**Kick-off: heavy handling robot for engine lines**

Our customers build transfer lines for engine plants. They lift cast engine blocks between conveyors and machines with hoists or special gantries, and want one standard machine to build into their lines. We will offer a floor-mounted six-axis robot arm with an engine-block gripper, 1,000 a year.

**Work**
- Payload 360 kg at the tool flange, tool included.
- Wrist centre reaches at least 2,500 mm from the base axis, with stations all round and no dead sector.
- At least 75°/s on the first three axes and 90°/s on the wrist axes.
- Repeatability 0.2 mm.
- Blocks weigh up to 100 kg and are 250 mm across the gripped sides. Each side has two core holes, 25 mm in diameter, 30 mm deep and 86 mm apart.
- A held block must stay held if power or air fails.

**Fitting in**
- Line builders also mount their own tools: flange to ISO 9409-1-160-11-M12.
- The base, connectors included, stands within 1.4 m × 1.4 m on a concrete floor. A replacement robot must land in the same place.
- Robot, floor fixing and gripper together weigh at most 3,100 kg, for the cranes on site.
- Supply is 400 V three-phase from our separate cabinet, and air at 6 bar.
- Coolant mist and washing down: IP65 for drives, gears and electrical connections.
- Three shifts. Any motor, or the whole wrist, must be exchangeable with the robot standing in the line.

**Cost and works**
Works cost aim is €40,000, without the cabinet. We are a machine works with our own foundry. Our gear shop cuts no spiral bevels and can't grind or lap tooth flanks.

---

**What 360 kg does to the shoulder**

I put A2 500 mm out from the base axis and 1,045 mm up, with a 1,300 mm link arm and a 1,025 mm forearm whose axis is offset by 55 mm. The wrist centre then reaches 500 + 1,300 + √(1,025² + 55²) = 2,826 mm, and the flange lies 290 mm further on.

The payload weighs 3,532 N. At full stretch it acts 2,616 mm from A2, which makes 9.2 kN m. I estimate that the arm's own weight adds about 10 kN m. A 42 N m motor through a cycloidal reducer of 270:1 gives 42 × 270 × 0.8 = 9.1 kN m, and the reducer is rated at 9.0. So the drive is short by half.

A second motor and reducer on A2 would close the gap, but at the price of the most expensive pair in the machine. I use a gas-loaded counterbalance cylinder instead, pinned 235 mm from A2. With the link arm level, its line passes 228 mm from A2. At about 14 N/mm² on a 3,770 mm² ring area it pulls 53 kN, or 12 kN m. Its line crosses A2 when the link arm is upright, so it pulls the link arm upright from both sides. I estimate that 8.6 kN m is left for the drive at the worst angle.

If the gas pressure is lost, the brake alone must hold the loaded arm at full stretch. That takes 19,200 / 270 = 71 N m at the motor, so a 60 N m brake would let the arm sink. The motor has one of 80 N m, which holds 80 × 270 = 21.6 kN m. The 2.4 kN m to spare is a quarter of what I estimate for the arm's own weight. This brake makes the motor 26 mm longer, and dearer, but A1 and A3 take the same one, so there is still only one size to buy.

**All round, with no dead sector**

A1 takes the same motor and reducer as A2. The cost aim decides this: one size means 2,000 reducers a year. The payload at 3.1 m has an inertia of 3,500 kg m², and the arm about as much again. The peak of 22.5 kN m then gives about 3.2 rad/s², so full speed takes half a second.

A fixed stop always leaves less than a full turn. Here a dog on the base drags a slider 75 mm either way under the column before it meets a buffer, which allows ±185°.

**One-sided arm, cast hollow**

A forked link arm would need a second bearing in line at each end. The reducers' main bearings already take overhung loads, so I use a single link arm on one side, and the A2 motor sits in the column's open window. That they bear the tilt isn't shown: the payload alone tilts A1's with 3,532 × 3.116 = 11.0 kN m, and the sum with arm and stops must be checked against the maker's rating.

At its waist the link arm is a box of 316 × 217 mm with 18 mm walls. At twice gravity it bends with about 23 kN m. Even if I count only half a square-cornered box's second moment (1.2 × 10⁸ mm⁴), because the corners are well rounded, the stress is 23 × 10⁶ × 158 / 1.2 × 10⁸ = 30 N/mm². Stiffness matters more than strength, so base, column and link arm are ductile iron. At 1,000 a year, sand moulds with cores suit these large hollow shapes. They need draft, core openings and 4 mm of stock on machined faces.

The forearm is aluminium A356 with 15 mm walls, since iron would be over 2.5 times as heavy. Its threads need temper T6, which an outside heat treater provides. On A3 the payload makes 3,532 × 1.316 = 4.6 kN m and the wrist about 2 more, against 8.2 rated.

**Three wrist drives, no motors in the wrist**

Motors in the wrist would be simple, but three of 15 kg moved from behind the elbow to the wrist add about 0.6 kN m to A3, and each is 285 mm long. I put them at the forearm's rear, where they help to balance it. Three spline shafts run forward to the wrist housing.

A4 and A5 have a 36:54 spur stage before a 129:1 hollow reducer, 193.5:1 in all. A6 has 119:1. The gripper with a 100 kg block loads A5 with about 1.4 kN m, and the full payload at the flange with 1.0. The drive gives 2.4.

To carry motion along the wrist, gears across the 345 mm to A5 would need about three idlers with bearings in oil. Two toothed belts do it for less. A5's belt pulls 1,430 N at the reducer's peak torque and 75 / 0.0407 = 1,840 N at the motor's, and is rated for about 2,000 N. That is close, so the maker must confirm the rating, or the belt must be wider. At the corners I use straight mitre gears, which our shop can cut. They will be louder than spiral ones.

All this play lies before the reducers. One spur mesh has 0.24 mm at 36 mm radius. Divided by 193.5, that is 0.01 mm at the flange.

**Holding a block when the air fails**

Friction pads alone would need a large, constant squeeze. Four 22 mm pins enter the core holes and carry the block, and the pads only steady it. The pads open from 210 to 330 mm, which leaves each pin 15 mm clear of a 250 mm block.

Each jaw runs on its own rail with its own 63 mm cylinder. A spring lock holds each rod with 2,000 N. It closes when air is lost, and the controller also closes it at every grip, since at 6 bar a cylinder pulls with just 0.6 × 2,803 mm² = 1,680 N. With the gripper pointing down, one jaw carries the block's 981 N and its own weight. The jaws aren't linked, so they don't centre the block.

The frame is welded from laser-cut S235 plate and sawn box section. The guide beam is milled from 6061 bar.

**Oil, water and cables**

Every gear runs in an oil bath with a filling and a drain plug, behind lip seals. Shafts are turned from bar, with ground seats. Spur gears are hobbed and case hardened.

Motors, reducers, counterbalance, guides and cylinders are bought. The resolver board sits in an IP66 box on the connector panel.

Motor and resolver cables make a rolling loop inside the drum, rise through the column plate, follow the link arm and arch over to the forearm. The tool hose has three clamps: 1,690 mm between the first two gives A4 its slack, and 2,000 mm to the third serves A5 and A6.

**Building it and taking it apart**

Base and A1 reducer come first, then column, link arm and forearm. The wrist housing follows, then the spline shafts, motor plate, wrist body, head and belts. Counterbalance, harness and gripper follow, then the drum's shells.

The spline shafts float in couplings at both ends, so wrist housing and motor plate come off separately. The A3 input shaft passes beside the A4 shaft, so that motor comes out with the wrist in place. The brakes are in the motors: prop the arm before removing A2's or A3's, and the tool before removing a wrist motor. A prop doesn't stop the counterbalance, whose 12 kN m outweighs the bare arm's 10, so its manifold has a bleed valve, which also takes the filling hose. With the arm propped, let the pressure off before A2's motor comes out, and refill before the robot works again.

The base sits on a 30 mm floor plate with 16 anchors. Two 20 mm pins bring a replacement back to the same place.

**Check against the brief**

- Payload 360 kg: to be tested. A2 has 8.6 of 9.0 kN m by estimate, and a full load centred more than about 0.1 m beyond the flange face must be reduced.
- Reach: met, 2,826 mm. All-round work: met, 370°.
- Speed: met, 84°/s at the slowest main axis and 100°/s at the slowest wrist axis. The fastest motor turns at 3,870 of 4,000 rpm.
- Repeatability: to be tested. No joint has an encoder on its output.
- Block size: met, with pins 25 mm long and 86 mm apart. Holding without air or power: not shown at rest, since up to 1.7 kN of squeeze, trapped between the locked jaws, can add to about 1.05 kN of weight. With the gripper pointing down, a stop at 1 g on top of gravity puts about 2.1 kN on the 2.0 kN lock even without the squeeze, so there it is missed and the block can drop. Both rods need stronger locks, sized with a margin over 2.1 kN plus the squeeze and for the hardest stop that the arm's brakes make in a power cut, and tested in such a stop; they may need larger cylinders.
- Flange: met, 11 M12 threads on 160 mm. Replacement position: met by the pins.
- Footprint: met, 1.27 m. Hold in the concrete: not shown; the anchors must be calculated for the hardest stop. Mass: met by estimate, 2,755 kg.
- Supply, 400 V and 6 bar: met.
- IP65: to be tested on the gear rooms and on the 24 V boxes of forearm and gripper. Motors and plugs must be ordered to it. The drum itself isn't sealed, and drains.
- Three shifts: not shown. The life of reducers, belts and cables, and the motors' heat, must be worked out for the buyer's work cycle.
- Exchange of motors: met by layout; for A2's, the counterbalance is bled first. Exchange of the wrist: to be tested, since A4 must be turned step by step to bring the housing's 20 long screws clear of the wrist body.
- Cost: not costed. Shared motors and reducers, belts, straight gears and sand castings serve it.

Besides the rod locks, the end stops are a weak spot that must go. The model below still lacks stronger ones of both, and can't be released without them. The buffers stop a slow overrun, and must be renewed after a crash at speed. At full speed A1 carries 7,000 × 1.5² / 2 = 7,900 J, so the stops of A1 to A3 must be worked out anew and strengthened to hold the loaded arm.

The wrist's travel stays open too. With this gripper, A5 stops short at −105°, and A6 turns fully only within about ±90° of A5. The tool hose bends tightly with A5 at ±90° and A6 near an end. The buyer must say whether the stations need these angles; if they do, the gripper must be reshaped to clear the arm. If the bend is below the hose's least radius, its clamps must move.

design.py (build123d, millimetres) builds the pieces and their assembly, and ends with product, the parts list, where each made piece names the folder of its shop programs. Part 1 of 6:

FILE: design.py
"""Six-axis floor robot for 360 kg, with its floor plate and an engine-block gripper."""
import math
from collections import namedtuple
from contextlib import contextmanager
from functools import cache

from build123d import *


# ---- Axes and pose. The arm points to -x; the link arm is on the +y side.
A2_OUT, A2_HIGH, LINK_L, FORE_L, A4_DROP, FLANGE_OUT = 500, 1045, 1300, 1025, 55, 290
A1_ANGLE, A2_ANGLE, A3_ANGLE = 3, -128, 129  # A2 is -90 upright, A3 is 0 stretched
A6_ANGLE = 90  # at A6's zero the gripper's top looks to the far side, where the hose comes from, so that it winds equally both ways
A2 = (-A2_OUT, A2_HIGH)

# ---- Shop sizes
STOCK, LIGHT_STOCK = 4, 3  # on machined faces of castings, and of the small ones in aluminium
DRAFT = 1.5
LEAD_IN, REAM_STOCK = 0.5, 0.3
CARBIDE_TO = 10.5  # larger blind holes end in the point of an HSS drill
PRESS = 0.014  # on an m5 shaft, and off the N6 seat of a ball bearing
JOURNAL = 0.01  # off an h5 shaft end, where needles or a seal run and a bearing slides on
SHRINK_FIT = 0.04  # off the bore of a hub that goes on warm
PLAY = 0.04  # off a g6 pilot or spigot in its H7 bore
PITCH = {3: 0.5, 4: 0.7, 5: 0.8, 6: 1, 8: 1.25, 10: 1.5, 12: 1.75, 16: 2, 18: 1.5, 20: 2.5, 24: 3}
CORE = {3: 2.5, 4: 3.3, 5: 4.2, 6: 5, 8: 6.8, 10: 8.5, 12: 10.2, 16: 14, 18: 16.5, 24: 21}
CLEAR = {3: 3.4, 4: 4.5, 5: 5.5, 6: 6.6, 8: 9, 10: 11, 12: 13.5, 16: 17.5, 20: 22, 24: 25}

# ---- Cycloidal reducers: z = 0 is the carrier's face; the case flange lies from z0 to z1
Reducer = namedtuple("Reducer", "face body flange z0 z1 length case_pcd case_n case_m out_pcd out_n out_m input crank")
MAIN_GEAR = Reducer(440, 500, 580, 45, 80, 135, 545, 24, 16, 330, 18, 16, 56, 120)
ELBOW_GEAR = Reducer(310, 360, 430, 40, 70, 140, 398, 24, 12, 250, 18, 16, 45, 82)
WRIST_GEAR = Reducer(170, 205, 250, 80, 100, 105, 228, 24, 8, 135, 9, 12, 60, 56)
HAND_GEAR = Reducer(150, 180, 236, 25, 45, 95, 210, 16, 10, 126, 12, 10, 40, 45)
MAIN_RATIO, WRIST_RATIO, HAND_RATIO = 270, 129, 119
PILOT = 4  # depth of a carrier's or motor's pilot

# ---- Servo motors: z = 0 is the flange face, the shaft points to -z
Motor = namedtuple("Motor", "square length pilot pcd screw flange shaft shaft_l brake")  # brake: its length
MAIN_MOTOR = Motor(190, 331, 180, 215, 12, 14, 38, 80, 60)
WRIST_MOTOR = Motor(130, 285, 110, 145, 8, 13, 25, 58, 34)

# ---- Floor plate and base frame
FLOOR_W, FLOOR_SIDE, FLOOR_T = 1270, 600, 30
ANCHOR_R, ANCHOR_ANGLES = 595, (-31, -10, 10, 31)
FOOT_R, FOOT_FLAT, FOOT_RIM, FOOT_H, SOLE = 540, 515, 40, 145, 5
BOLT_OUT, BOLT_SPAN, BOLT_SEAT = 482, 250, 45
POCKET_W, POCKET_BACK = 320, 440
FORK_W, FORK_H, FORK_Z = 320, 58, 78
DRUM_R, DRUM_T, DRUM_TOP, LIP_H = 456, 3, 562, 35  # the loop of the harness glides on the drum's wall
DECK_Z, PEDESTAL_R = 150, 292
A1_FACE = 565
BASE_TOP = A1_FACE - MAIN_GEAR.z1
BOX_X, BOX_W, BOX_TOP, BOX_T, BOX_LEAN, SHOULDER_R = 535, 410, 492, 3, 6, 45

# ---- Rotating column
PLATE_R, PLATE_LOW, PLATE_TOP = 460, 568, 588
HOOD_FAR, COLUMN_WALL = 58, 20
# The hood's outline at three depths y: (x, z) from under the plate round the nose and over the back
HOOD_LOW, HOOD_BACK, CREASE_R, ROOT_R = 520, 402, 14, 20
HOOD = {HOOD_FAR: [(-215, HOOD_LOW), (-420, 645), (-620, 790), (-738, 925), (-770, 1060), (-695, 1226), (-500, 1309), (-280, 1225), (-90, 1085), (150, 965), (HOOD_BACK, 900)],
        -150: [(-195, HOOD_LOW), (-405, 645), (-606, 792), (-732, 928), (-772, 1062), (-700, 1224), (-510, 1301), (-290, 1215), (-95, 1076), (150, 952), (HOOD_BACK, 890)],
        -350: [(-130, HOOD_LOW), (-370, 650), (-580, 798), (-715, 935), (-758, 1064), (-696, 1206), (-530, 1252), (-320, 1150), (-125, 1008), (140, 880), (HOOD_BACK, 820)]}
FLANK_AT, FLANK_R = (-130, -330, 690), 1800  # crown and radius of the domed flank
HAUNCH_AT, HAUNCH = (-400, 640), [(400, -366), (650, -222, 500), (790, -158, 150), (930, -40)]  # the cone that leads from the flank to the cross beam: radius, y
FACET_AT, FACET_L, FACET_H, FACET_TILT, FACET_DEPTH = (-118, 742), 330, 58, 14, 8  # sunk for the name: a ledge below, running out above
WINDOW_AT, WINDOW_W, WINDOW_H, WINDOW_TILT = (-491, 1044), 492, 364, -28
WINDOW_EDGE = [(-70, 0), (-25, 0), (30, 70), (190, 70)]  # height over the flank, and how much wider the opening is there
POT_R, POT_TOP, POT_FACING = 218, 1030, (0.34, -0.36, 1)
A2_FACE, SEAT_WALL = 62, 35
A1_SEAT, A2_SEAT = A1_FACE + SEAT_WALL, A2_FACE - SEAT_WALL
BEAM_AT, BEAM_R, BEAM_NEAR = (390, 830), 95, -230
POT_HOLE = (-120, 690)
SLOT_ANGLE, SLOT_FLAT, LOOP_R = 42, 445, 375  # the harness rises through the plate here

# ---- Link arm: z runs from A2 to A3, +x is its back. Rows: z, half width, inner y, outer y, fullness of the inner side
LINK_MID, LINK_WALL = 280, 18
LINK_ROWS = [(0, 296, 148, 294, 1), (145, 278, 148, 335, 0.96), (290, 226, 166, 392, 0.8), (435, 185, 196, 424, 0.5), (580, 166, 213, 432, 0.35), (725, 158, 215, 432, 0.31),
             (870, 160, 217, 429, 0.31), (1015, 172, 232, 422, 0.31), (1160, 190, 254, 408, 0.35), (1300, 198, 258, 388, 0.41)]
HUB_R, HUB_OUT, HEAD_R, HEAD_OUT = 305, 302, 207, 400
LINK_FACE = A2_FACE + MAIN_GEAR.z1
A3_FACE, A3_SEAT, RECESS_R = 250, 285, 160
CORE_HOLE_Z, CORE_HOLE_D = 900, 46
LINK_PAD, LINK_CLAMPS = 436, (450, 980)

# ---- Counterbalance: its line passes through A2 when the link arm is upright
CRANK_R, PIN_D, PIN_PRESS, PIN_SEAT, PIN_IN, PIN_COLLAR, EYE_W = 235, 60, 0.08, 310, 70, 8, 46
CRANK_ANGLE = math.atan2(BEAM_AT[1] - A2[1], BEAM_AT[0] - A2[0])
CRANK_AT = (CRANK_R * math.cos(CRANK_ANGLE), CRANK_R * math.sin(CRANK_ANGLE))
BALANCE_Y = PIN_SEAT + PIN_COLLAR + EYE_W / 2
BARREL_D, BARREL_BORE, BARREL_FROM, BARREL_TO, ROD_D, ROD_L = 130, 80, 105, 560, 40, 555
ACCUMULATOR_D, ACCUMULATOR_L, ACCUMULATOR_X, MANIFOLD_Z = 167, 250, 162, 265

# ---- Forearm: the origin lies on A4 under A3. Rows: x, half width, low z, high z, fullness
FORE_FRONT, FORE_BACK, FORE_WALL, TUBE_D = -409, 400, 15, 324
FORE_ROWS = [(FORE_FRONT - 2 * STOCK, 162, -162, 162, 0.55), (-305, 163, -163, 164, 0.56), (-200, 160, -165, 182, 0.63), (-95, 154, -168, 224, 0.78),
             (10, 148, -172, 254, 0.89), (115, 142, -185, 266, 0.96), (215, 136, -212, 271, 1), (310, 131, -238, 272, 1), (FORE_BACK + 2 * STOCK, 128, -245, 272, 1)]
ELBOW_R, ELBOW_FLOOR, A3_PAD, LEDGE_Z = 217, 100, -130, -62
ADAPTER_D, ADAPTER_BORE, ADAPTER_T = 248, 160, 40  # the flange under the A3 motor
FORE_FACE = A3_FACE - ELBOW_GEAR.z1
MOTOR_PLATE_T, MOTOR_PLATE_W, MOTOR_PLATE_H, MOTOR_PLATE_Z, MOTOR_PLATE_R = 25, 252, 514, 13, 70
VALVE_PAD, CLAMP_PAD, SIDE_PAD = 288, 176, -172

# ---- Wrist drive
MODULE, GEAR_W, PINION_TEETH, WHEEL_TEETH, BACKLASH = 2, 24, 36, 54, 0.12
CENTRES, OFFSET = MODULE * (PINION_TEETH + WHEEL_TEETH) / 2, MODULE * PINION_TEETH  # wheel to pinion, and pinion to motor
A4_SHAFT, A5_SHAFT = (0, CENTRES), (0, -CENTRES)
WRIST_MOTORS = [(0, CENTRES + OFFSET), (0, -CENTRES - OFFSET), (0, 0)]
SHAFT_D, HOLLOW_D, HOLLOW_BORE, RACEWAY_D, WHEEL_SEAT = 25, 45, 27, 29.03, 70  # the raceway is F6
KEY_W, KEY_H, KEY_L, KEY_SUNK = 8, 7, 20, 4  # DIN 6885 A
MITRE_MODULE, MITRE_TEETH, MITRE_FACE, MITRE_FRONT, MITRE_BACK = 4, 22, 16, 36, 60
BELT_PITCH, BELT_W, BELT_BACK, BELT_LAND = 8, 21, 1.7, 0.8  # 8M polyurethane belt with carbon cord
ROLLER_D, ROLLER_W, ROLLER_THROW, ROLLER_SET, ROLLER_SEAT = 80, 22, 6, 30, 14.5
RING_W, SLEEVE_L, INPUT_WEB = 2, 28, 10
SPLINE_N, SPLINE_CORE, SPLINE_D, SPLINE_W = 6, 18, 22, 5  # ISO 14
HUB_L, SOCKET_L, COUPLING_GAP, SPLINE_FLOAT = 28, 30, 3, 0.5  # a coupling's keyed and splined halves
CASE_W, CASE_L, CASE_H, CASE_ROOM, END_FLOAT = 112, 168, 56, 35, 0.3  # oil case round a motor's offset gears
Bearing = namedtuple("Bearing", "bore outside width")
B6005, B6009, B6020 = Bearing(25, 47, 12), Bearing(45, 75, 16), Bearing(100, 150, 24)
NEEDLE, EYE_BEARING = Bearing(25, 29, 17), Bearing(60, 95, 46)
INPUT_SEAL, SHAFT_SEAL, HOLLOW_SEAL, NEEDLE_SEAL, HEAD_SEAL = Bearing(56, 70, 8), Bearing(25, 47, 7), Bearing(45, 75, 8), Bearing(25, 32, 4), Bearing(100, 150, 12)
Circlip = namedtuple("Circlip", "groove slot t rim")
SHAFT_CLIP, BORE_CLIP = Circlip(23.9, 1.3, 1.2, 30), Circlip(78, 2.65, 2.5, 66)  # DIN 471 for 25, DIN 472 for 75

# ---- Wrist: the origin is where A4, A5 and A6 meet
A6_CROSS, A5_CROSS, SPIGOT_D, SPIGOT_END = 235, 345, 100, 62
BODY_BACK, BODY_R, A4_FACE = 410, 138, 432
HOUSING_FRONT, HOUSING_BACK, HOUSING_PCD = 436, FORE_L + FORE_FRONT, 300
HOUSING_MID = (HOUSING_FRONT + HOUSING_BACK) / 2
GEAR_PLATE_D, GEAR_PLATE_X, GEAR_PLATE_T, GEAR_BOSS_W = 280, 598, 24, 68
GEAR_BOSS_L = 2 * B6005.width + SLEEVE_L + SHAFT_SEAL.width
A4_STAGE, A5_STAGE = (GEAR_PLATE_X - spacer - GEAR_W for spacer in (SLEEVE_L, RING_W))
ARM_END = FORE_L + FORE_BACK
REAR_STAGE = ARM_END + MOTOR_PLATE_T - WRIST_MOTOR.shaft_l
# Rows: x, near y, far y, half height, fullness near and far
BODY_ROWS = [(0, -186, 141, 125, 0.8, 1), (85, -187, 141, 129, 0.78, 1), (170, -184, 141, 132, 0.74, 0.96), (255, -172, 141, 135, 0.67, 0.86),
             (335, -146, 139, 137, 0.57, 0.63), (BODY_BACK + 2 * STOCK, -138, 138, 138, 0.55, 0.55)]
CHEEK_IN, CHEEK_R, CHEEK_FAR, THROAT_X, BODY_WALL_X = 124, 128, 145, 262, 385
A5_FACE = -80
CHEEK_NEAR = A5_FACE - WRIST_GEAR.z0
BEARING_PLATE_T, BELT_COVER_H, COVER_SEAT = 12, 64, 34
BELT_FLOOR = CHEEK_FAR + BEARING_PLATE_T
A6_BELT, A5_BELT = BELT_FLOOR + 3, BELT_FLOOR + 29
Belt = namedtuple("Belt", "centres teeth pulley level")
BELTS = {"A5": Belt(A5_CROSS, 120, 32, A5_BELT), "A6": Belt(A6_CROSS, 90, 30, A6_BELT)}
ROUND_COVER_D, ROUND_COVER_T, DISH_H, CAP_D, CAP_H, COVER_WALL = 252, 14, 17, 126, 28, 8
NOSE_R, BOSS_R, BOSS_FAR, CARTRIDGE_SEAT = 120, 97, 112, 146
HEAD_SEAT = BOSS_FAR - HEAD_SEAL.width - B6020.width
FLANGE_D, FLANGE_T, FLANGE_PCD, FLANGE_BORE = 200, 30, 160, 100  # ISO 9409-1-160-11-M12
A6_FACE = FLANGE_OUT - FLANGE_T
NOSE_FACE = A6_FACE - HAND_GEAR.z1

# ---- Gripper: z runs out of the flange, y is up, x is toward the near side
FRAME_W, FRAME_LOW, FRAME_HIGH, ADAPTER_HIGH, GRIP_ADAPTER_T, FRAME_T, FRAME_STOCK = 260, -135, 245, 275, 35, 18, 2
BEAM_FROM, BEAM_L, BEAM_W, BEAM_WALL = GRIP_ADAPTER_T + FRAME_T, 360, 50, 4
LOW_BEAM, TOP_BEAM, DECK_T, FRONT_FROM = (-72, 18), (152, 202), 8, BEAM_FROM + BEAM_L
WEB_FROM, WEB_L, WEB_T, FRAME_POST_W = 138, 230, 4, BEAM_W - 4 * BEAM_WALL
# A guide beam runs on from under the frame, with a rail on each side. A cylinder drives the jaw on each rail; they close lengthwise, on the far side
GUIDE_W, GUIDE_FROM, GUIDE_TO, GUIDE_SEAT, END_PLATE_T = 60, 175, 850, 46, 6
GUIDE_TOP = LOW_BEAM[0] - DECK_T
GUIDE_Y, GUIDE_LOW = GUIDE_TOP - GUIDE_W / 2, GUIDE_TOP - GUIDE_W
RAIL_W, RAIL_H, RAIL_L, RAIL_PITCH, RAIL_SEAT, RAIL_SUNK = 23, 22, 400, 60, 13, 2  # ISO 12090-1, size 25
RUNNER_W, RUNNER_H, RUNNER_L, RUNNER_PITCH = 48, 40, 84, 35
CARRIAGE_L, CARRIAGE_H, CARRIAGE_T, FINGER_T, FINGER_REACH, FINGER_TOP = 170, 100, 16, 20, 145, -10
CLAMP_BORE, CLAMP_ROD, CLAMP_SQUARE, CLAMP_BODY_L, JAW_STROKE = 63, 20, 76, 170, 60
GRIP_AT, GRIP_GAP, PAD_T, GRIP_PIN_L, BLOCK_W = 665, 210, 15, 25, 250  # the pads are 210 to 330 apart, and the pins reach beyond them into the block's core holes
GUARD_X, GUARD_L, GUARD_T, GUARD_BEND = 219, 135, 8, 1.5

# ---- End stops. Their buffers are met 2 degrees beyond the controller's limits
LIMITS, OVERRUN = {"A1": (-185, 185), "A2": (-130, 20), "A3": (-119, 155), "A4": (-350, 350), "A5": (-125, 125), "A6": (-350, 350)}, 2
Block = namedtuple("Block", "w l h")
A1_BUFFER, A2_BUFFER, A3_BUFFER = Block(40, 50, 30), Block(40, 80, 40), Block(40, 60, 40)
# A1 turns more than once round: a dog on the base drags a slider under the column's plate until it meets a buffer
SLIDER_ANGLE, SLIDER_R, SLIDER_TRAVEL, SLIDER, SLIDER_NOSE = 135, 278, 75, Block(60, 80, 30), Block(40, 36, 28)
TRACK_W, TRACK_L, TRACK_Z, TRACK_COVER = 62, SLIDER.l + 2 * (SLIDER_TRAVEL + A1_BUFFER.l), 576, Block(100, 360, 14)
DOG, DOG_R, DOG_NOSE, DOG_FOOT = Block(45, 110, 40), 275, 40, 10
# A2: two lugs on the link arm's hub meet a holder on the column
HOLDER_R, HOLDER_T, HOLDER_NOSE, HOLDER_Y, A2_NOTCH_Y = 308, 40, 80, 120, 150
LUG_TIP, LUG_STRIKE = HOLDER_Y - A2_BUFFER.l / 2, HOLDER_NOSE / 2 + A2_BUFFER.h - 3  # the draft takes the 3 back
# A3: a lug on the forearm meets a block on the link arm
ELBOW_STOP, ELBOW_STOP_R, ELBOW_STOP_ANGLE, ELBOW_STOP_SEAT, LUG_TOP = Block(40, 100, 60), 254, 300, 231, 227
# A5: the head meets two pads on a tongue in the wrist's fork
TONGUE_FROM, TONGUE_T, TONGUE_PAD = 118, 26, 146
# ---- Zeroing: a gauge cartridge's pin drops into a notch on the next link; A2 at -90, A3 at 90, the others at 0
GAUGE_REACH, NOTCH_D, NOTCH_SUNK, NOTCH_PROUD = 30, 8, 6, 2
GAUGE_ARM, GAUGE_T = (63, 83), 10  # from a holder's cartridge to its screws
ZERO_POST_AT, ZERO_POST_D, ZERO_POST_TOP = (70, 490), 40, 556
EAR_T = ZERO_POST_TOP + GAUGE_REACH - PLATE_LOW

# ---- Twin conduit clamp: centre and diameter of each bore
CLAMP_L, CLAMP_W, CLAMP_H, CLAMP_SPAN = 140, 40, 76, 122
MOTOR_HOSE, ARM_HOSE, TOOL_HOSE = (-22, 64), (-22, 48), (34, 28)
GLAND_M, GLAND_ACROSS = 50, 60


# ======================================================================== Places and features
def polar(r, angle, about=(0, 0)):
    return about[0] + r * math.cos(math.radians(angle)), about[1] + r * math.sin(math.radians(angle))


def circle_of(pcd, count, about=(0, 0), start=None):
    """Points evenly on a pitch circle; they straddle the +x axis unless a start angle is given."""
    return [polar(pcd / 2, (180 / count if start is None else start) + 360 * k / count, about) for k in range(count)]


def grid(us, vs):
    return [(u, v) for u in us for v in vs]


def spots(way, level, points=((0, 0),), turn=0):
    """Places on the face that looks along `way` at `level`. Points give the other two coordinates; z points out of the face."""
    k = "XYZ".index(way[1])
    normal = [(1 if way[0] == "+" else -1) * (i == k) for i in range(3)]
    return [Plane((*p[:k], level, *p[k:]), (0, 1, 0) if k == 0 else (1, 0, 0), normal).location * Rot(0, 0, turn) for p in points]


def around(places, points=((0, 0),), lift=0):
    """A pattern of points about each of the places."""
    return [place * Pos(*p, lift) for place in places for p in points]


def outline(points):
    """A face with straight sides; a third number rounds that corner, or chamfers it if negative."""
    corners = []
    for before, p, after in zip(points[-1:] + points, points, points[1:] + points):
        at = Vector(p[:2])
        corners += [at - (Vector(q[:2]) - at).normalized() * p[2] for q in (before, after)] if p[2:] and p[2] < 0 else [at]
    face = Face(Wire.make_polygon(corners))
    for p in points:
        if p[2:] and p[2] > 0:
            face = face.fillet_2d(p[2], [face.vertices().sort_by_distance((*p[:2], 0))[0]])
    return face


def oblong(w, h, r=0, at=(0, 0)):
    return outline([(at[0] + i * w / 2, at[1] + j * h / 2, *([r] if r else [])) for i, j in ((-1, -1), (1, -1), (1, 1), (-1, 1))])


def disc(d, at=(0, 0)):
    return Pos(*at) * Face(Wire.make_circle(d / 2))


def pad(face, z0, z1, places=(Location(),), mode=Mode.ADD, draft=0):
    """Extrudes a face from z0 to z1 at each place."""
    face = Pos(0, 0, z0) * (face if face.normal_at().Z * (z1 - z0) > 0 else -face)
    way = Vector(0, 0, z1 - z0)
    solid = Solid.extrude_taper(face, way, draft) if draft else Solid.extrude(face, way)
    add([place * solid for place in places], mode=mode)


def revolved(profile):
    return Solid.revolve(Plane.XZ * outline(profile), 360, Axis.Z)


def spin(profile, places=(Location(),), mode=Mode.ADD):
    """Revolves a profile of (radius, z) about z at each place."""
    solid = revolved(profile)
    add([place * solid for place in places], mode=mode)


def sleeve(inside, outside, z0, z1, places=(Location(),), mode=Mode.ADD):
    spin([(inside / 2, z0), (outside / 2, z0), (outside / 2, z1), (inside / 2, z1)], places, mode)


def drafted_end(x, side):
    """Trims a casting that parts at y = 0 to its machining stock beyond x, with draft both ways."""
    peak, fall = x + side * (STOCK + 1.8), side * 400 * math.tan(math.radians(1.1))
    pad(outline([(peak, 0), (peak - fall, 400), (x + side * 200, 400), (x + side * 200, -400), (peak - fall, -400)]), -400, 400, mode=Mode.SUBTRACT)


def along_y(at=(0, 0)):
    return spots("+Y", 0, [at])


def along_x(at=(0, 0)):
    return spots("+X", 0, [at])


def section(plane, u0, um, u1, v0, vm, v1, full):
    """Four curves through the extremes u0, u1, v0, v1. The mould parts at u = um, and the outline leans in from there.
    full: 0.55 is an ellipse, 1 nearly square; in the order (u0, v1), (u0, v0), (u1, v0), (u1, v1)."""
    lean = math.tan(math.radians(DRAFT))
    ends = [(um, v1), (u0, vm), (um, v0), (u1, vm), (um, v1)]
    corners = [(u, v - math.copysign(lean * abs(u - um), v - vm)) for u, v in ((u0, v1), (u0, v0), (u1, v0), (u1, v1))]
    ends, corners = ([plane.from_local_coords(p) for p in points] for points in (ends, corners))
    return Wire([Edge.make_bezier(a, a + (c - a) * f, b + (c - b) * f, b) for a, c, b, f in zip(ends, corners, ends[1:], full)])


# Machined features. Those of the piece last built stay in FEATURES, the list that the mill's programs are written from.
Feature = namedtuple("Feature", "kind places cutter size depth above island radius through beyond", defaults=(0, 0, 0, False, 0))
FEATURES = []


@contextmanager
def machining():
    """Cuts the features named inside it: first faces, seats and pockets, then the holes."""
    FEATURES.clear()
    yield
    for kinds in (("pocket",), ("face",), ("seat", "bore", "spot"), ("drill", "tap", "ream")):
        cutters = [place * f.cutter for f in FEATURES if f.kind in kinds for place in f.places]
        if cutters:
            add(cutters, clean=False, mode=Mode.SUBTRACT)


def ring(inside, outside, z0, z1):
    return [(inside / 2, z0), (outside / 2, z0), (outside / 2, z1), (inside / 2, z1)]


def blind_hole(d, depth, pilot, pilot_depth):
    point = pilot / 2 * math.tan(math.radians(20 if pilot <= CARBIDE_TO else 31))
    return [(0, 0), (d / 2, 0), (d / 2, -depth), *[(pilot / 2, -z) for z in sorted({depth, pilot_depth})], (0, -pilot_depth - point)]


def drill(places, d, depth):
    FEATURES.append(Feature("drill", places, revolved(ring(0, d, -depth, 0)), d, depth))


def tap(places, d, depth, through=False, beyond=0):
    """A tapped hole; the core drill of a blind one may go on `beyond` its usual depth."""
    profile = ring(0, d, -depth, 0) if through else blind_hole(d, depth, CORE[d], depth + 2 * PITCH[d] + beyond)
    FEATURES.append(Feature("tap", places, revolved(profile), d, depth, through=through, beyond=beyond))


def ream(places, d, depth, through=False, beyond=2):
    """A reamed hole; the drill of a blind one goes `beyond` the reamer."""
    profile = ring(0, d, -depth, 0) if through else blind_hole(d, depth, d - REAM_STOCK, depth + beyond)
    FEATURES.append(Feature("ream", places, revolved(profile), d, depth, through=through, beyond=beyond))


def spot_face(places, d, above):
    """A flat seat or counterbore floor at the places, cut down from `above`."""
    FEATURES.append(Feature("spot", places, revolved(ring(0, d, 0, above)), d, 0, above))


def face_off(places, d, above=2 * STOCK, island=0):
    """A round flat at the places, cut down from `above`; an island stays standing."""
    FEATURES.append(Feature("face", places, revolved(ring(island, d, 0, above)), d, 0, above, island))


def bore(places, d, depth, fit=True):
    """A bore; one that fits has a lead-in."""
    mouth = [(d / 2 + LEAD_IN, 0), (d / 2, -LEAD_IN)] if fit else [(d / 2, 0)]
    FEATURES.append(Feature("seat" if fit else "bore", places, revolved([(0, 0), *mouth, (d / 2, -depth), (0, -depth)]), d, depth))


def pocket(places, w, h, depth=0, above=0, r=11, islands=()):
    """A flat or pocket with round corners; islands (x, y, d) stay standing in it."""
    floor = oblong(w, h, r)
    for x, y, d in islands:
        floor = (floor - disc(d, (x, y))).face()
    FEATURES.append(Feature("pocket", places, Solid.extrude(Pos(0, 0, -depth) * floor, (0, 0, depth + above)), (w, h), depth, above, islands, r))


def key_outline():
    with BuildSketch() as key:
        SlotOverall(KEY_L, KEY_W, rotation=90)
    return key.face()


def key_places(d, heights):
    return spots("+X", d / 2 - KEY_SUNK, grid((0,), heights))


def keyseat(d, heights):
    """Seats for DIN 6885 keys on the +x side of a shaft along z."""
    cutter = Solid.extrude(key_outline(), (0, 0, KEY_SUNK + 1))
    FEATURES.append(Feature("pocket", key_places(d, heights), cutter, (KEY_W, KEY_L), 0, KEY_SUNK + 1, radius=KEY_W / 2))


def from_behind(places, thickness):
    """The same holes, seen from the other face of the wall."""
    return [place * Pos(0, 0, -thickness) * Rot(180, 0, 0) for place in places]


def keyway_top(d):
    return d / 2 + KEY_H - KEY_SUNK + 0.3


def keyway(d, z0, z1):
    pad(oblong(keyway_top(d), KEY_W, at=(keyway_top(d) / 2, 0)), z0, z1, mode=Mode.SUBTRACT)


def case_holes(gear, about=(0, 0)):
    return circle_of(gear.case_pcd, gear.case_n, about)


def carrier_holes(gear, about=(0, 0)):
    """The wrist reducers are bolted right through their three posts; the others have a ring of tapped holes."""
    if gear is WRIST_GEAR:
        return [polar(gear.out_pcd / 2, post + step, about) for post in (60, 180, 300) for step in (-18, 0, 18)]
    return circle_of(gear.out_pcd, gear.out_n, about)


def motor_seat(places, motor, passage, wall, depth):
    bore(places, motor.pilot, PILOT + 0.5)
    bore(around(places, lift=-PILOT - 0.5), passage, wall - PILOT, fit=False)
    tap(around(places, circle_of(motor.pcd, 4)), motor.screw, depth)


def clamp_pad(places, above=2 * STOCK, tapped=16):
    pocket(places, CLAMP_L + 24, CLAMP_W + 24, above=above)
    tap(around(places, CLAMP_HOLES), 8, tapped)


def oil_port(places, wall):
    spot_face(places, 28, 12)
    tap(places, 18, wall, through=True)


def gauge_seat(places, wall):
    spot_face(places, 28, 16)
    tap(places, 8, wall, through=True)


def notch_seat(places):
    ream(places, NOTCH_D, NOTCH_SUNK, beyond=0)


def holder_screws(gauges):
    return around(gauges, grid(GAUGE_ARM, (0,)))


def pulley_r(belt):
    return belt.pulley * BELT_PITCH / (2 * math.pi)


def belt_run(belt):
    """Slope and length of the spans on both sides of the tension roller, and the roller's distance from the line of centres."""
    reach, low, high = pulley_r(belt) + BELT_BACK + ROLLER_D / 2, 0, 0.6
    for _ in range(40):
        slope = (low + high) / 2
        span = (belt.centres / 2 - reach * math.sin(slope)) / math.cos(slope)
        length = belt.centres + 2 * (span + math.pi * pulley_r(belt) + reach * slope)
        low, high = (slope, high) if length < belt.teeth * BELT_PITCH else (low, slope)
    return slope, span, reach * math.cos(slope) - span * math.sin(slope)


# ---- Where screws and fittings sit, each in the frame of the piece that carries them
CLAMP_HOLES = grid((-CLAMP_SPAN / 2, CLAMP_SPAN / 2), (0,))
QUARTERS = [Rot(0, 0, 90 * k) for k in range(4)]
ANCHORS = spots("+Z", 0, [polar(ANCHOR_R, 90 * k + a) for k in range(4) for a in ANCHOR_ANGLES])
HOLD_DOWNS = around(QUARTERS, grid((BOLT_OUT,), (-BOLT_SPAN / 2, BOLT_SPAN / 2)))
BASE_PINS = around(QUARTERS[1::2], [(BOLT_OUT, 0)])
DRUM_ANGLES = (35, 74, 125, 174)
DRUM_SCREWS = [Rot(0, 0, side * a) * spots("+X", DRUM_R - DRUM_T, [(0, FOOT_H + LIP_H / 2)])[0] for side in (1, -1) for a in DRUM_ANGLES]
BOX_FEET = spots("+Z", FOOT_H, grid((455, 485), (-184, 184)))
BASE_CLAMP = Rot(0, 0, -55) * Pos(LOOP_R, 0, FOOT_H + LIP_H + 2)
BASE_PLUG = spots("+Y", PEDESTAL_R - 1, [(0, 410)])
BASE_DRAINS, BASE_EARTH = spots("+Z", DECK_Z, circle_of(760, 4, start=14)), spots("+Z", FOOT_H + LIP_H, [(400, -60)])
ZERO_POST, ZERO_POST_SCREW = Pos(*ZERO_POST_AT, BOLT_SEAT), spots("-Z", 20, [ZERO_POST_AT])
ZERO_TURN = math.degrees(math.atan2(*ZERO_POST_AT[::-1]))
OIL_WAYS = {MAIN_GEAR: circle_of(240, 2), WRIST_GEAR: circle_of(90, 2)}  # through a carrier
CARRIER_DOWELS = circle_of(144, 3, start=0)

A1_MOTOR, A2_MOTOR = spots("+Z", A1_SEAT, turn=180), spots("-Y", A2_SEAT, [A2])
A1_SCREWS, A2_SCREWS = spots("+Z", A1_SEAT, carrier_holes(MAIN_GEAR)), spots("-Y", A2_SEAT, carrier_holes(MAIN_GEAR, A2))
LOOP_CLAMP = Rot(0, 0, 5) * Pos(LOOP_R, 0, PLATE_LOW - 10) * Rot(180, 0, 0)
COLUMN_CLAMP = Rot(0, 0, 85) * Pos(LOOP_R, 0, PLATE_TOP + 14)
SLOT_FACE = Rot(0, 0, SLOT_ANGLE) * spots("+X", SLOT_FLAT, [(0, (PLATE_LOW + PLATE_TOP) / 2)])[0]
SLOT_SCREWS = around([SLOT_FACE], grid((-90, 90), (0,)))
COLUMN_PLUGS = around(A1_MOTOR + A2_MOTOR, OIL_WAYS[MAIN_GEAR])
BUFFER_HOLES = grid((-12, 12), (0,))
TRACK = Rot(0, 0, SLIDER_ANGLE) * Pos(SLIDER_R, 0, TRACK_Z)
TRACK_HOLES = grid((-41, 41), (-165, -110, -55, 0, 55, 110, 165))
TRACK_BUFFERS = spots("+Z", 0, grid((0,), [side * (TRACK_L - A1_BUFFER.l) / 2 for side in (-1, 1)]))
DOG_SEAT = Rot(0, 0, SLIDER_ANGLE - 180) * Pos(0, 0, A1_FACE - MAIN_GEAR.z0)
DOG_HOLES = [case_holes(MAIN_GEAR)[k] for k in (0, -1)]
HOLDER_SEAT = spots("-X", -A2_OUT - HOLDER_R, [(0, A2_HIGH)])
HOLDER_HOLES, HOLDER_DOWELS = grid((-32, 32), (-58, 58)), grid((0,), (-58, 58))
COLUMN_PIN, LINK_PIN = spots("+Y", PIN_SEAT, [BEAM_AT]), spots("+Y", PIN_SEAT, [CRANK_AT])

A2_LUGS = {side: spots("-Y", 0, turn=90 - limit + side * OVERRUN)[0] for side, limit in zip((1, -1), LIMITS["A2"])}
LUG_TIPS = [frame * Pos(296, side * (LUG_STRIKE + 35), -LUG_TIP) for side, frame in A2_LUGS.items()]
A3_SCREWS = spots("+Y", A3_SEAT, carrier_holes(ELBOW_GEAR, (0, LINK_L)))
ELBOW_STOP_AT = spots("-Y", ELBOW_STOP_SEAT, [polar(ELBOW_STOP_R, ELBOW_STOP_ANGLE, (0, LINK_L))], ELBOW_STOP_ANGLE)
ELBOW_STOP_HOLES = grid((0,), (-27, 27))
LINK_EARTH, LINK_DRAIN = spots("+Y", LINK_PAD, [(-85, 600)]), spots("-Z", 1.5 - HUB_R, [(0, 203)])
LINK_CLAMP = spots("+Y", LINK_PAD, grid((0,), LINK_CLAMPS))
LINK_PLUGS = spots("+Y", 226, grid((0,), (-120, -60))) + spots("+Y", A3_SEAT, [(0, LINK_L)])

A3_MOTOR = spots("-Y", A3_PAD, [(0, A4_DROP)], turn=180)
ELBOW_PLUGS = [spots(way, A4_DROP + side * ELBOW_R, [(0, ELBOW_FLOOR + 7)])[0] for way, side in (("+Z", 1), ("-Z", -1))]
MOTOR_PLATE_HOLES, MOTOR_PLATE_DOWELS = grid((-115, 115), (-120, -35, 50, 135)) + grid((-80, 80), (-222, 246)), [(115, 92), (-115, -78)]
OFFSET_CASES = [Rot(0, 0, turn) * Pos(0, CENTRES + OFFSET / 2) for turn in (0, 180)]
CASE_SHAFT, CASE_HOLES, CASE_DOWELS = [(0, -OFFSET / 2)], grid((-36, 36), (-75, 75)) + grid((-48, 48), (0,)), grid((-48, 48), (30,))
CASE_PLUGS = around(OFFSET_CASES, grid((-39, 39), (-45,)), MOTOR_PLATE_T)
FORE_CLAMP = Pos(-305, 20, CLAMP_PAD)
VALVE_FEET = spots("+Z", VALVE_PAD, grid((-30, 110), (0,)))
SIDE_FEET = spots("-Y", SIDE_PAD, grid((-290, -190), (0,)))
CLIP_FOOT = spots("-Y", -142, [(250, 150)])

WRIST_SCREWS = spots("-X", HOUSING_FRONT, circle_of(HOUSING_PCD, 20))
GEAR_PLATE_HOLES = circle_of(265, 8)
HOUSING_PLUGS = [spots(way, side * (TUBE_D + 1) / 2, [(560, 0)])[0] for way, side in (("+Z", 1), ("-Z", -1))]
BODY_HOLES = [polar(108, 45 + 22.5 * k) for k in range(13)]
BODY_SCREWS = spots("-X", BODY_WALL_X, BODY_HOLES)
BODY_PLUGS = spots("+Z", 66, [(A6_CROSS, 25)]) + spots("-Z", -66, [(A6_CROSS, 25)])
TONGUE_PADS = spots("+Z", TONGUE_T / 2, [(TONGUE_PAD, 0)]) + spots("-Z", -TONGUE_T / 2, [(TONGUE_PAD, 0)])
CHEEK_SCREW = spots("-Y", -180, [(145, 0)])  # keeps the thread for a hose holder clean
COVER_HOLES = [polar(116.5, a) for a in (90, 135, 180, 225, 270)] + [(x, side * z) for x, z in ((100, 107), (200, 96.5), (295, 86.5), (378, 78)) for side in (-1, 1)]
CROSS_SHAFTS = grid((A6_CROSS, A5_CROSS), (0,))
PLATE_HOLES = grid((40,), (-86, 86))  # hold the bearing plate while the belt cover is off
ROLLER_FEET = {axis: spots("+Y", BELT_FLOOR, [polar(ROLLER_THROW, ROLLER_SET, (belt.centres / 2, belt_run(belt)[2]))], 180 - ROLLER_SET)[0] for axis, belt in BELTS.items()}
PLATE_DOWEL = spots("+Y", CHEEK_FAR, [(290, 60)])
CARTRIDGE_HOLES = circle_of(120, 4)
HEAD_PLUGS = spots("+Z", NOSE_R - 2, [(-158, 0)]) + spots("-Z", 2 - NOSE_R, [(-158, 0)])
TOOL_HOLES = circle_of(FLANGE_PCD, 12, start=90)  # the first takes the dowel
PIN_HOLES = circle_of(36, 4)

# The seat of each gauge cartridge; the notch lies GAUGE_REACH under it at the axis's zero, with its groove along x
LUG_ANGLE = ELBOW_STOP_ANGLE - 90 - sum(LIMITS["A3"]) / 2
A1_GAUGE = spots("+Z", ZERO_POST_TOP + GAUGE_REACH, [ZERO_POST_AT], ZERO_TURN)
A2_NOTCH, A2_GAUGE = spots("-X", 2 - HUB_R, [(A2_NOTCH_Y, 0)]), spots("+Z", HUB_R - 2 + GAUGE_REACH - HOLDER_R, [(A2_NOTCH_Y, 0)])
A3_NOTCH = spots("+Y", LUG_TOP, [polar(ELBOW_STOP_R, LUG_ANGLE, (0, A4_DROP))], -LUG_ANGLE)
A3_GAUGE = spots("+Y", LUG_TOP + GAUGE_REACH, [polar(ELBOW_STOP_R, LUG_ANGLE, (0, LINK_L))])
A4_GAUGE, A5_GAUGE = spots("+Y", BODY_R + GAUGE_REACH, [(424, 0)]), spots("+Y", CHEEK_FAR, [(-150, 0)])
A6_GAUGE = spots("+Y", FLANGE_D / 2 + GAUGE_REACH, [(-268, 0)])


# ======================================================================== Castings
# Each has an outside and cored rooms, which run out into their core prints; make_ adds the machining.
@cache
def base_outside():
    with BuildPart() as base:
        top, lip = BASE_TOP + STOCK, FOOT_H + LIP_H
        spin([(0, SOLE), (FOOT_R + 2, SOLE), (FOOT_R, FOOT_RIM, 12), (468, FOOT_H + STOCK), (DRUM_R + 2, FOOT_H + STOCK), (DRUM_R + 1, lip), (434, lip), (431, DECK_Z, 8),
              (PEDESTAL_R + 9, DECK_Z, 8), (PEDESTAL_R, top), (247, top), (245, 398, 8), (0, 398)])
        pad(oblong(100, 500, at=(FOOT_FLAT + 47, 0)), 110, -10, QUARTERS, Mode.SUBTRACT, DRAFT)
        pad(oblong(200, POCKET_W + 8, 25, (POCKET_BACK + 112, 0)), FOOT_H + 50, BOLT_SEAT + 2, QUARTERS, Mode.SUBTRACT, DRAFT)
        pad(oblong(56, POCKET_W, 12, (BOLT_OUT, 0)), SOLE + 1, -STOCK, QUARTERS, draft=3)  # the four feet
        pad(oblong(74, 46, 14), 30, FOOT_H + STOCK, around([Location()], grid((466,), (-187, 187))), draft=DRAFT)  # lugs under the connector box
        pad(oblong(CLAMP_L + 16, CLAMP_W + 8, 6), -40, 0, [BASE_CLAMP], draft=DRAFT)
        pad(disc(40), -40, 3, BASE_EARTH, draft=3)
    return base.part


@cache
def base_rooms():
    with BuildPart() as rooms:
        spin([(0, -60), (510, -60), (513, SOLE), (510, 32), (442, 126, 10), (298, 126, 10), (296, SOLE - 2), (272, SOLE - 2), (268, 376, 20), (0, 376)])
        pad(oblong(140, POCKET_W + 56, 30, (POCKET_BACK + 58, 0)), -STOCK - 10, 140, QUARTERS, Mode.SUBTRACT)
        pad(oblong(160, 22, at=(370, 0)), -STOCK - 10, 140, around(QUARTERS, grid((-10,), (-BOLT_SPAN / 2, BOLT_SPAN / 2))), Mode.SUBTRACT)  # ribs
        pad(oblong(FORK_W, FORK_H, 20, (0, FORK_Z)), 400, 590, [Rot(0, 0, 45) * q * along_x()[0] for q in QUARTERS])  # fork slots
    return rooms.part


def make_base_frame():
    with BuildPart() as base:
        add(base_outside())
        add(base_rooms(), mode=Mode.SUBTRACT)
        with machining():
            pocket(from_behind(around(QUARTERS, [(BOLT_OUT, 0)]), 0), 64, POCKET_W + 6, above=STOCK + 1)
            ream(from_behind(BASE_PINS, 0), 20, BOLT_SEAT + 2, through=True)
            face_off(spots("+Z", BASE_TOP), 2 * PEDESTAL_R + 20)
            bore(spots("+Z", BASE_TOP), MAIN_GEAR.body, MAIN_GEAR.length - MAIN_GEAR.z1 + 3)
            tap(spots("+Z", BASE_TOP, case_holes(MAIN_GEAR)), 16, 30)
            face_off(spots("+Z", FOOT_H), 1110, LIP_H + 1, island=2 * (DRUM_R - DRUM_T))
            spot_face(around(HOLD_DOWNS, lift=BOLT_SEAT), 48, 10)
            drill(from_behind(HOLD_DOWNS, 0), CLEAR[24], BOLT_SEAT)
            tap(BOX_FEET, 6, 12)
            tap(around([BASE_CLAMP], CLAMP_HOLES), 8, 16)
            tap(DRUM_SCREWS, 6, 12)
            oil_port(BASE_PLUG, 50)
            drill(BASE_DRAINS, 20, 30)
            face_off(BASE_EARTH, 44)  # left bare
            tap(BASE_EARTH, 8, 18)
            spot_face([ZERO_POST], ZERO_POST_D + 3, 10)
            spot_face(ZERO_POST_SCREW, 28, 20)
            drill(ZERO_POST_SCREW, CLEAR[16], BOLT_SEAT - 20)
    return base.part


def hood_outline(y, points, wall):
    curve = Edge.make_spline([(x, y, z) for x, z in points], parameters=list(range(len(points))))
    if wall:
        inward = [(Vector(b) - Vector(a)).normalized() * wall for a, b in zip(points[:1] + points, points[1:] + points[-1:])]
        curve = Edge.make_spline([(min(x + t.Y, HOOD_BACK - wall), y, z - t.X) for (x, z), t in zip(points, inward)], parameters=list(range(len(points))))
    corner = (HOOD_BACK - wall, y, HOOD_LOW - wall)
    return Wire([curve, Edge.make_line(curve @ 1, corner), Edge.make_line(corner, curve @ 0)])


def flank(wall=0, shift=(0, 0)):
    x, y, z = FLANK_AT
    return Solid.make_sphere(FLANK_R - wall, Plane((x + shift[0], y + FLANK_R, z + shift[1])))


def haunch(wall=0):
    """What is taken off behind the flank's rear crease."""
    profile = [(r, y + wall, *blend) for r, y, *blend in HAUNCH] + [(HAUNCH[-1][0], HAUNCH[0][1])]
    return spots("+Y", 0, [HAUNCH_AT], -72)[0] * Solid.revolve(Plane.XZ * outline(profile), 95, Axis.Z)


def hood(wall=0):
    """Lofted across the column and domed on its near side; the crease between the two runs round the window and down to the plate."""
    return (Solid.make_loft([hood_outline(y, points, wall) for y, points in HOOD.items()]) & flank(wall)).solid()


def window():
    """The oval opening round the A2 motor, with its bevelled edge and its core print."""
    (x, y, z), (u, v) = FLANK_AT, WINDOW_AT
    out = Vector(u - x, -math.sqrt(FLANK_R ** 2 - (u - x) ** 2 - (v - z) ** 2), v - z)
    place = Plane(Vector(x, y + FLANK_R, z) + out, Vector(0, 0, 1).cross(out), out).location * Rot(0, 0, WINDOW_TILT)
    return Solid.make_loft([place * Pos(0, 0, level) * Wire.make_ellipse(WINDOW_W / 2 + wider, WINDOW_H / 2 + wider) for level, wider in WINDOW_EDGE], ruled=True)


def name_facet():
    rim = Solid.make_loft([spots("-Y", FLANK_AT[1] - out, [FACET_AT], FACET_TILT)[0] * Wire.make_ellipse(FACET_L / 2 + out, FACET_H + out) for out in (15, -45)], ruled=True)
    rise = FLANK_R * FACET_DEPTH / FACET_H
    return rim - Pos(0, rise * (FACET_AT[1] - FLANK_AT[2] - rise / 2) / FLANK_R) * flank(shift=polar(rise, 90 + FACET_TILT))


@cache
def column_outside():
    with BuildPart() as shell:
        add(hood())
        split(bisect_by=Plane.XY.offset(PLATE_TOP - 8))
        fillet(shell.faces().filter_by(GeomType.SPHERE).edges().sort_by(SortBy.LENGTH)[-1], CREASE_R)
        spin([(0, BEAM_NEAR), (BEAM_R - 4, BEAM_NEAR), (BEAM_R, 0), (BEAM_R - 7, 250, 20), (56, 275, 10), (54, PIN_SEAT + STOCK), (0, PIN_SEAT + STOCK)], along_y(BEAM_AT))
        add(haunch(), mode=Mode.SUBTRACT)
        add(name_facet(), mode=Mode.SUBTRACT)
    with BuildPart() as column:
        spin([(0, A1_FACE - 8), (240, A1_FACE - 8), (248, A1_FACE - 3), (PLATE_R, PLATE_LOW), (PLATE_R - 1, PLATE_TOP, 6), (POT_R + 12, PLATE_TOP + 10, 25),
              (POT_R, POT_TOP + 150), (0, POT_TOP + 150)])
        split(bisect_by=Plane((0, 0, POT_TOP), z_dir=POT_FACING), keep=Keep.BOTTOM)
        spin([(0, LUG_TIP - 6), (362, LUG_TIP - 6, 6), (366, 240), (0, 240)], along_y(A2), Mode.SUBTRACT)  # way of the stop lugs
        add(shell.part)
        root = column.edges().filter_by(GeomType.BSPLINE).filter_by_position(Axis.Z, PLATE_TOP, PLATE_TOP + 10)
        fillet(root.filter_by_position(Axis.X, -PLATE_R, 0).filter_by_position(Axis.Y, -PLATE_R, 0), ROOT_R)
        spin([(0, 20), (246, 20), (244, A2_FACE + PILOT + STOCK), (0, A2_FACE + PILOT + STOCK)], along_y(A2))
        pad(oblong(112, 50, 10), -62, STOCK, around(HOLDER_SEAT, HOLDER_DOWELS), draft=3)
        pad(oblong(TRACK_COVER.w + 12, TRACK_COVER.l + 10, 20), 4, SLIDER.h + 15, [TRACK], draft=3)
        pad(oblong(CLAMP_L + 6, CLAMP_W + 8, 6), -16, 0, [LOOP_CLAMP * Pos(0, 0, STOCK), COLUMN_CLAMP], draft=3)
        pad(oblong(290, 170, 16), PLATE_LOW + 4, PLATE_TOP + 14, [Rot(0, 0, 45) * Pos(0, -355)], draft=3)  # seat for a fork pocket
        pad(oblong(80, 46, 14, (-20, 0)), PLATE_LOW, PLATE_LOW + EAR_T, spots("+Z", 0, [ZERO_POST_AT], ZERO_TURN), draft=3)  # ear of the A1 gauge
    return column.part


@cache
def column_rooms():
    with BuildPart() as rooms:
        add(hood(COLUMN_WALL))
        add(haunch(COLUMN_WALL + 3), mode=Mode.SUBTRACT)
        split(bisect_by=Plane.XZ.offset(STOCK - A2_SEAT))
        split(bisect_by=Plane.XY.offset(A1_SEAT - 6))
        sleeve(0, 2 * BEAM_R - 20, -200, 200, along_y(BEAM_AT), Mode.SUBTRACT)
        pad(oblong(18, 500, 8, (-POT_R - 8, -150)), 820, 1320, mode=Mode.SUBTRACT)  # web between the two motors
        pad(oblong(TRACK_COVER.w + 20, TRACK_COVER.l + 20, 20), 0, SLIDER.h + 18, [TRACK], Mode.SUBTRACT)
        sleeve(0, 2 * POT_R - 70, A1_FACE, A1_SEAT + STOCK, mode=Mode.SUBTRACT)
        spin([(0, A1_SEAT + STOCK), (POT_R - 14, A1_SEAT + STOCK, 8), (POT_R - 27, 1240), (0, 1240)])
        add(window())
        sleeve(0, 110, 80, 290, along_y(POT_HOLE))  # way of the A1 and A2 leads
        spin([(0, -440), (62, -440), (62, 225, 20), (26, 240), (26, 420), (0, 420)], along_y(BEAM_AT))
    return rooms.part

def make_rotating_column():
    with BuildPart() as column:
        add(column_outside())
        add(column_rooms(), mode=Mode.SUBTRACT)
        with machining():
            for seat, screws, motor in ((spots("-Z", A1_FACE - PILOT), A1_SCREWS, A1_MOTOR), (spots("+Y", A2_FACE + PILOT, [A2]), A2_SCREWS, A2_MOTOR)):
                face_off(seat, 500, 12)
                bore(seat, MAIN_GEAR.face, PILOT)
                bore(around(seat, lift=-PILOT), INPUT_SEAL.outside, 12)
                bore(around(seat, lift=-PILOT - 12), MAIN_GEAR.input + 6, 30, fit=False)
                drill(from_behind(screws, SEAT_WALL), CLEAR[16], 41)
                face_off(motor, 270)
                bore(motor, MAIN_MOTOR.pilot, PILOT + 0.5)
                spot_face(screws, 28, 6)
                tap(from_behind(around(motor, circle_of(MAIN_MOTOR.pcd, 4)), SEAT_WALL), 12, SEAT_WALL, through=True)
            clamp_pad([LOOP_CLAMP])
            tap(around([COLUMN_CLAMP], CLAMP_HOLES), 8, 16)
            slot = Rot(0, 0, SLOT_ANGLE) * Pos(LOOP_R, 0, A1_FACE - 5) * Rot(180, 0, 0)
            pocket([slot * Pos(-5, 0, 0)], 116, 240, 45, r=30)
            pocket([slot * Pos(60, 0, 0)], 80, 62, 45)
            pocket([slot * Pos(SLOT_FLAT - LOOP_R + 15, 0, 0)], 30, 270, 45)
            tap(SLOT_SCREWS, 6, 11)
            face_off(COLUMN_PIN, 130)
            bore(COLUMN_PIN, PIN_D, PIN_IN + 2)
            tap(from_behind(COLUMN_PLUGS, SEAT_WALL), 18, SEAT_WALL, through=True)
            pocket(from_behind([TRACK], 0), TRACK_COVER.w + 1, TRACK_COVER.l + 1, above=TRACK_COVER.h + 6)
            pocket(from_behind([TRACK], 0), TRACK_W, TRACK_L, SLIDER.h + 0.5)
            tap(from_behind(around([TRACK], TRACK_HOLES), 0), 8, 18)
            pocket(HOLDER_SEAT, 130, 184, above=2 * STOCK)
            tap(around(HOLDER_SEAT, HOLDER_HOLES), 16, 28)
            ream(around(HOLDER_SEAT, HOLDER_DOWELS), 20, 25, beyond=0)
            tap(from_behind(A1_GAUGE, EAR_T), 8, EAR_T, through=True)
    return column.part


def link_loft(rows, wall=0):
    across = lambda z: Plane((0, 0, z), (0, 1, 0), (0, 0, 1))
    return Solid.make_loft([section(across(z), inner + wall, LINK_MID, outer - wall, wall - half, 0, half - wall, (full, full, 1, 1)) for z, half, inner, outer, full in rows])


@cache
def link_outside():
    face, elbow = LINK_FACE - STOCK, along_y((0, LINK_L))
    with BuildPart() as link:
        add(link_loft(LINK_ROWS))
        spin([(0, face), (HUB_R - 12, face), (HUB_R - 3, face + 30, 20), (HUB_R, LINK_MID), (HUB_R - 1, HUB_OUT, 14), (0, HUB_OUT)], along_y())
        spin([(0, A3_FACE - 2 * STOCK), (175, A3_FACE - 2 * STOCK), (HEAD_R - 1, A3_FACE + 2, 8), (HEAD_R, LINK_MID), (HEAD_R - 4, HEAD_OUT, 14), (0, HEAD_OUT)], elbow)
        spin([(0, 290), (58, 290), (56, PIN_SEAT + STOCK), (0, PIN_SEAT + STOCK)], along_y(CRANK_AT))
        pad(oblong(CLAMP_L + 10, CLAMP_W + 10, 8), -30, STOCK, LINK_CLAMP, draft=3)
        for side, frame in A2_LUGS.items():
            lug = outline([(280, side * LUG_STRIKE), (350, side * LUG_STRIKE, 6), (298, side * (LUG_STRIKE + 75), 10), (246, side * (LUG_STRIKE + 75))][::side])
            pad(lug, -LINK_MID, STOCK - LUG_TIP, [frame], draft=1.1)
        pad(oblong(30, 36, 5, (14.5 - HUB_R, 0)), -LINK_MID, -LINK_FACE, spots("-Y", 0), draft=1.1)  # rib of the A2 notch
        for y in (ELBOW_STOP_SEAT - STOCK, LINK_MID + 30):  # seat of the A3 stop
            pad(oblong(ELBOW_STOP.w + 16, ELBOW_STOP.l + 12, 10), ELBOW_STOP_SEAT - LINK_MID, ELBOW_STOP_SEAT - y, ELBOW_STOP_AT, draft=3)
        pad(oblong(88, 48, 20, (ELBOW_STOP_R - 20, 0)), -LINK_MID, -ELBOW_STOP_SEAT - STOCK, spots("-Y", 0, [(0, LINK_L)], LUG_ANGLE), draft=3)  # ear of the A3 gauge
        pad(disc(40), -22, 3, LINK_EARTH, draft=3)
        spin([(0, 214), (CORE_HOLE_D / 2 + 11, 214, 3), (CORE_HOLE_D / 2 + 16, 232), (0, 232)], along_y((0, CORE_HOLE_Z)))
        spin([(0, face - 1), (247, face - 1), (244, 208, 6), (0, 208)], along_y(), Mode.SUBTRACT)
        spin([(0, A3_SEAT + STOCK), (RECESS_R - 4, A3_SEAT + STOCK, 8), (RECESS_R + 6, 440), (0, 440)], elbow, Mode.SUBTRACT)
    return link.part


@cache
def link_rooms():
    with BuildPart() as rooms:
        add(link_loft(LINK_ROWS[1:], LINK_WALL))
        split(bisect_by=Plane.XY.offset(1200), keep=Keep.BOTTOM)
        sleeve(0, 2 * (RECESS_R + 22), 200, 440, along_y((0, LINK_L)), Mode.SUBTRACT)
        sleeve(0, 2 * HUB_R + 20, 150, 234, along_y(), Mode.SUBTRACT)
        spin([(0, 228), (HUB_R - 26, 228, 12), (HUB_R - 26, HUB_OUT - LINK_WALL, 12), (0, HUB_OUT - LINK_WALL)], along_y())
        sleeve(0, 116, 200, 320, along_y(CRANK_AT), Mode.SUBTRACT)
        pad(oblong(ELBOW_STOP.w + 16, ELBOW_STOP.l + 12, 10), -48, 0, ELBOW_STOP_AT, Mode.SUBTRACT)
        spin([(0, PIN_SEAT - PIN_IN + 2), (26, PIN_SEAT - PIN_IN + 2, 6), (26, PIN_SEAT + STOCK), (24, 390), (0, 390)], along_y(CRANK_AT))
        spin([(0, 260), (80, 260), (77, 360), (0, 360)], along_y((0, -90)))
        spin([(0, 170), (CORE_HOLE_D / 2 - 1, 170), (CORE_HOLE_D / 2 + 1, 260), (0, 260)], along_y((0, CORE_HOLE_Z)))
        spin([(0, 380), (42, 380), (39, 480), (0, 480)], along_y((0, 715)))
    return rooms.part


def make_link_arm():
    with BuildPart() as link:
        add(link_outside())
        add(link_rooms(), mode=Mode.SUBTRACT)
        with machining():
            shoulder, elbow = spots("-Y", LINK_FACE), spots("-Y", A3_FACE - PILOT, [(0, LINK_L)])
            face_off(LUG_TIPS, 140)
            face_off(shoulder, MAIN_GEAR.flange + 20, LINK_FACE - LUG_TIP)
            bore(shoulder, MAIN_GEAR.body, MAIN_GEAR.length - MAIN_GEAR.z1 + 3)
            tap(around(shoulder, case_holes(MAIN_GEAR)), 16, 30)
            pocket(ELBOW_STOP_AT, ELBOW_STOP.w + 24, ELBOW_STOP.l + 20, above=2 * STOCK)
            tap(around(ELBOW_STOP_AT, ELBOW_STOP_HOLES), 16, 30)
            ream(ELBOW_STOP_AT, 20, 25, beyond=0)
            face_off(elbow, ELBOW_GEAR.flange + 10, 14)
            bore(elbow, ELBOW_GEAR.face, PILOT)
            drill(spots("-Y", A3_FACE, carrier_holes(ELBOW_GEAR, (0, LINK_L))), CLEAR[16], 41)
            spot_face(A3_SCREWS, 28, 10)
            face_off(LINK_PIN, 124)
            bore(LINK_PIN, PIN_D, PIN_IN + 2)
            clamp_pad(LINK_CLAMP)
            oil_port(LINK_PLUGS[:2], 20)
            oil_port(LINK_PLUGS[2:], 36)
            tap(LINK_DRAIN, 18, 14, beyond=44)
            notch_seat(A2_NOTCH)
            spot_face(A3_GAUGE, 28, LINK_MID - LUG_TOP - GAUGE_REACH)
            tap(A3_GAUGE, 8, 24, through=True)
            face_off(LINK_EARTH, 44)  # left bare
            tap(LINK_EARTH, 8, 32, through=True)
    return link.part


def fore_loft(rows, wall=0):
    return Solid.make_loft([section(Plane.YZ.offset(x), wall - half, 0, half - wall, low + wall, 0, high - wall, (full,) * 4) for x, half, low, high, full in rows])


def elbow_lug():
    """The forearm's stop lug, about A3; its flanks meet the buffers squarely."""
    turn, strike = 180 - (LIMITS["A3"][1] - LIMITS["A3"][0]) / 2 - OVERRUN, ELBOW_STOP.l / 2 + A3_BUFFER.h
    half = [(*polar(r, turn, polar(strike, turn - 90)), 6) for r in (ELBOW_STOP_R - 24, ELBOW_STOP_R + 20)]
    return outline([(ELBOW_STOP_R - 24, 0, 60), *half, (ELBOW_STOP_R + 24, 0, 60), *[(x, -y, r) for x, y, r in half[::-1]]])


@cache
def fore_outside():
    with BuildPart() as arm:
        add(fore_loft(FORE_ROWS))
        drafted_end(FORE_FRONT, -1)
        drafted_end(FORE_BACK, 1)
        pad(oblong(520, 420, 40, (105, LEDGE_Z + 200)), 190, 120, spots("-Y", 0), Mode.SUBTRACT, 8)  # scoop round the A3 motor
        spin([(0, A3_PAD - STOCK), (124, A3_PAD - STOCK), (127, -90), (0, -90)], along_y((0, A4_DROP)))
        spin([(0, -40), (170, -40), (ELBOW_R + 4, -14, 12), (ELBOW_R + 5, 0), (ELBOW_R, FORE_FACE + STOCK), (0, FORE_FACE + STOCK)], along_y((0, A4_DROP)))
        spin([(0, ELBOW_FLOOR + 3), (173, ELBOW_FLOOR + 3, 5), (175, FORE_FACE + 5), (0, FORE_FACE + 5)], along_y((0, A4_DROP)), Mode.SUBTRACT)
        pad(elbow_lug(), -90, -LUG_TOP - 3, spots("-Y", 0, [(0, A4_DROP)], LUG_ANGLE), draft=1.1)
        for reach in (-129, 129):  # bosses of the motor plate's lowest screws
            pad(outline([(262, -186, 4), (FORE_BACK - 4, -222, 6), (FORE_BACK - 4, -166, 6)]), 0, reach, spots("-Y", 0), draft=1.1)
        for reach in (-22, 22):  # transport lug
            pad(outline([(-100, -160), (-45, -210, 20), (40, -258, 26), (75, -160)]), 0, reach, spots("-Y", 0), draft=3)
        for reach in (-20, 50):  # pad of the harness clamp
            pad(oblong(CLAMP_L + 8, 40, 5, (FORE_CLAMP.position.X, 16 - CLAMP_PAD)), 0, reach, along_y(), draft=DRAFT)
        spin([(0, -50), (22, -50), (17, STOCK), (0, STOCK + 1)], VALVE_FEET)
        spin([(0, -25), (20, -25), (16, STOCK), (0, STOCK)], SIDE_FEET + CLIP_FOOT)
    return arm.part
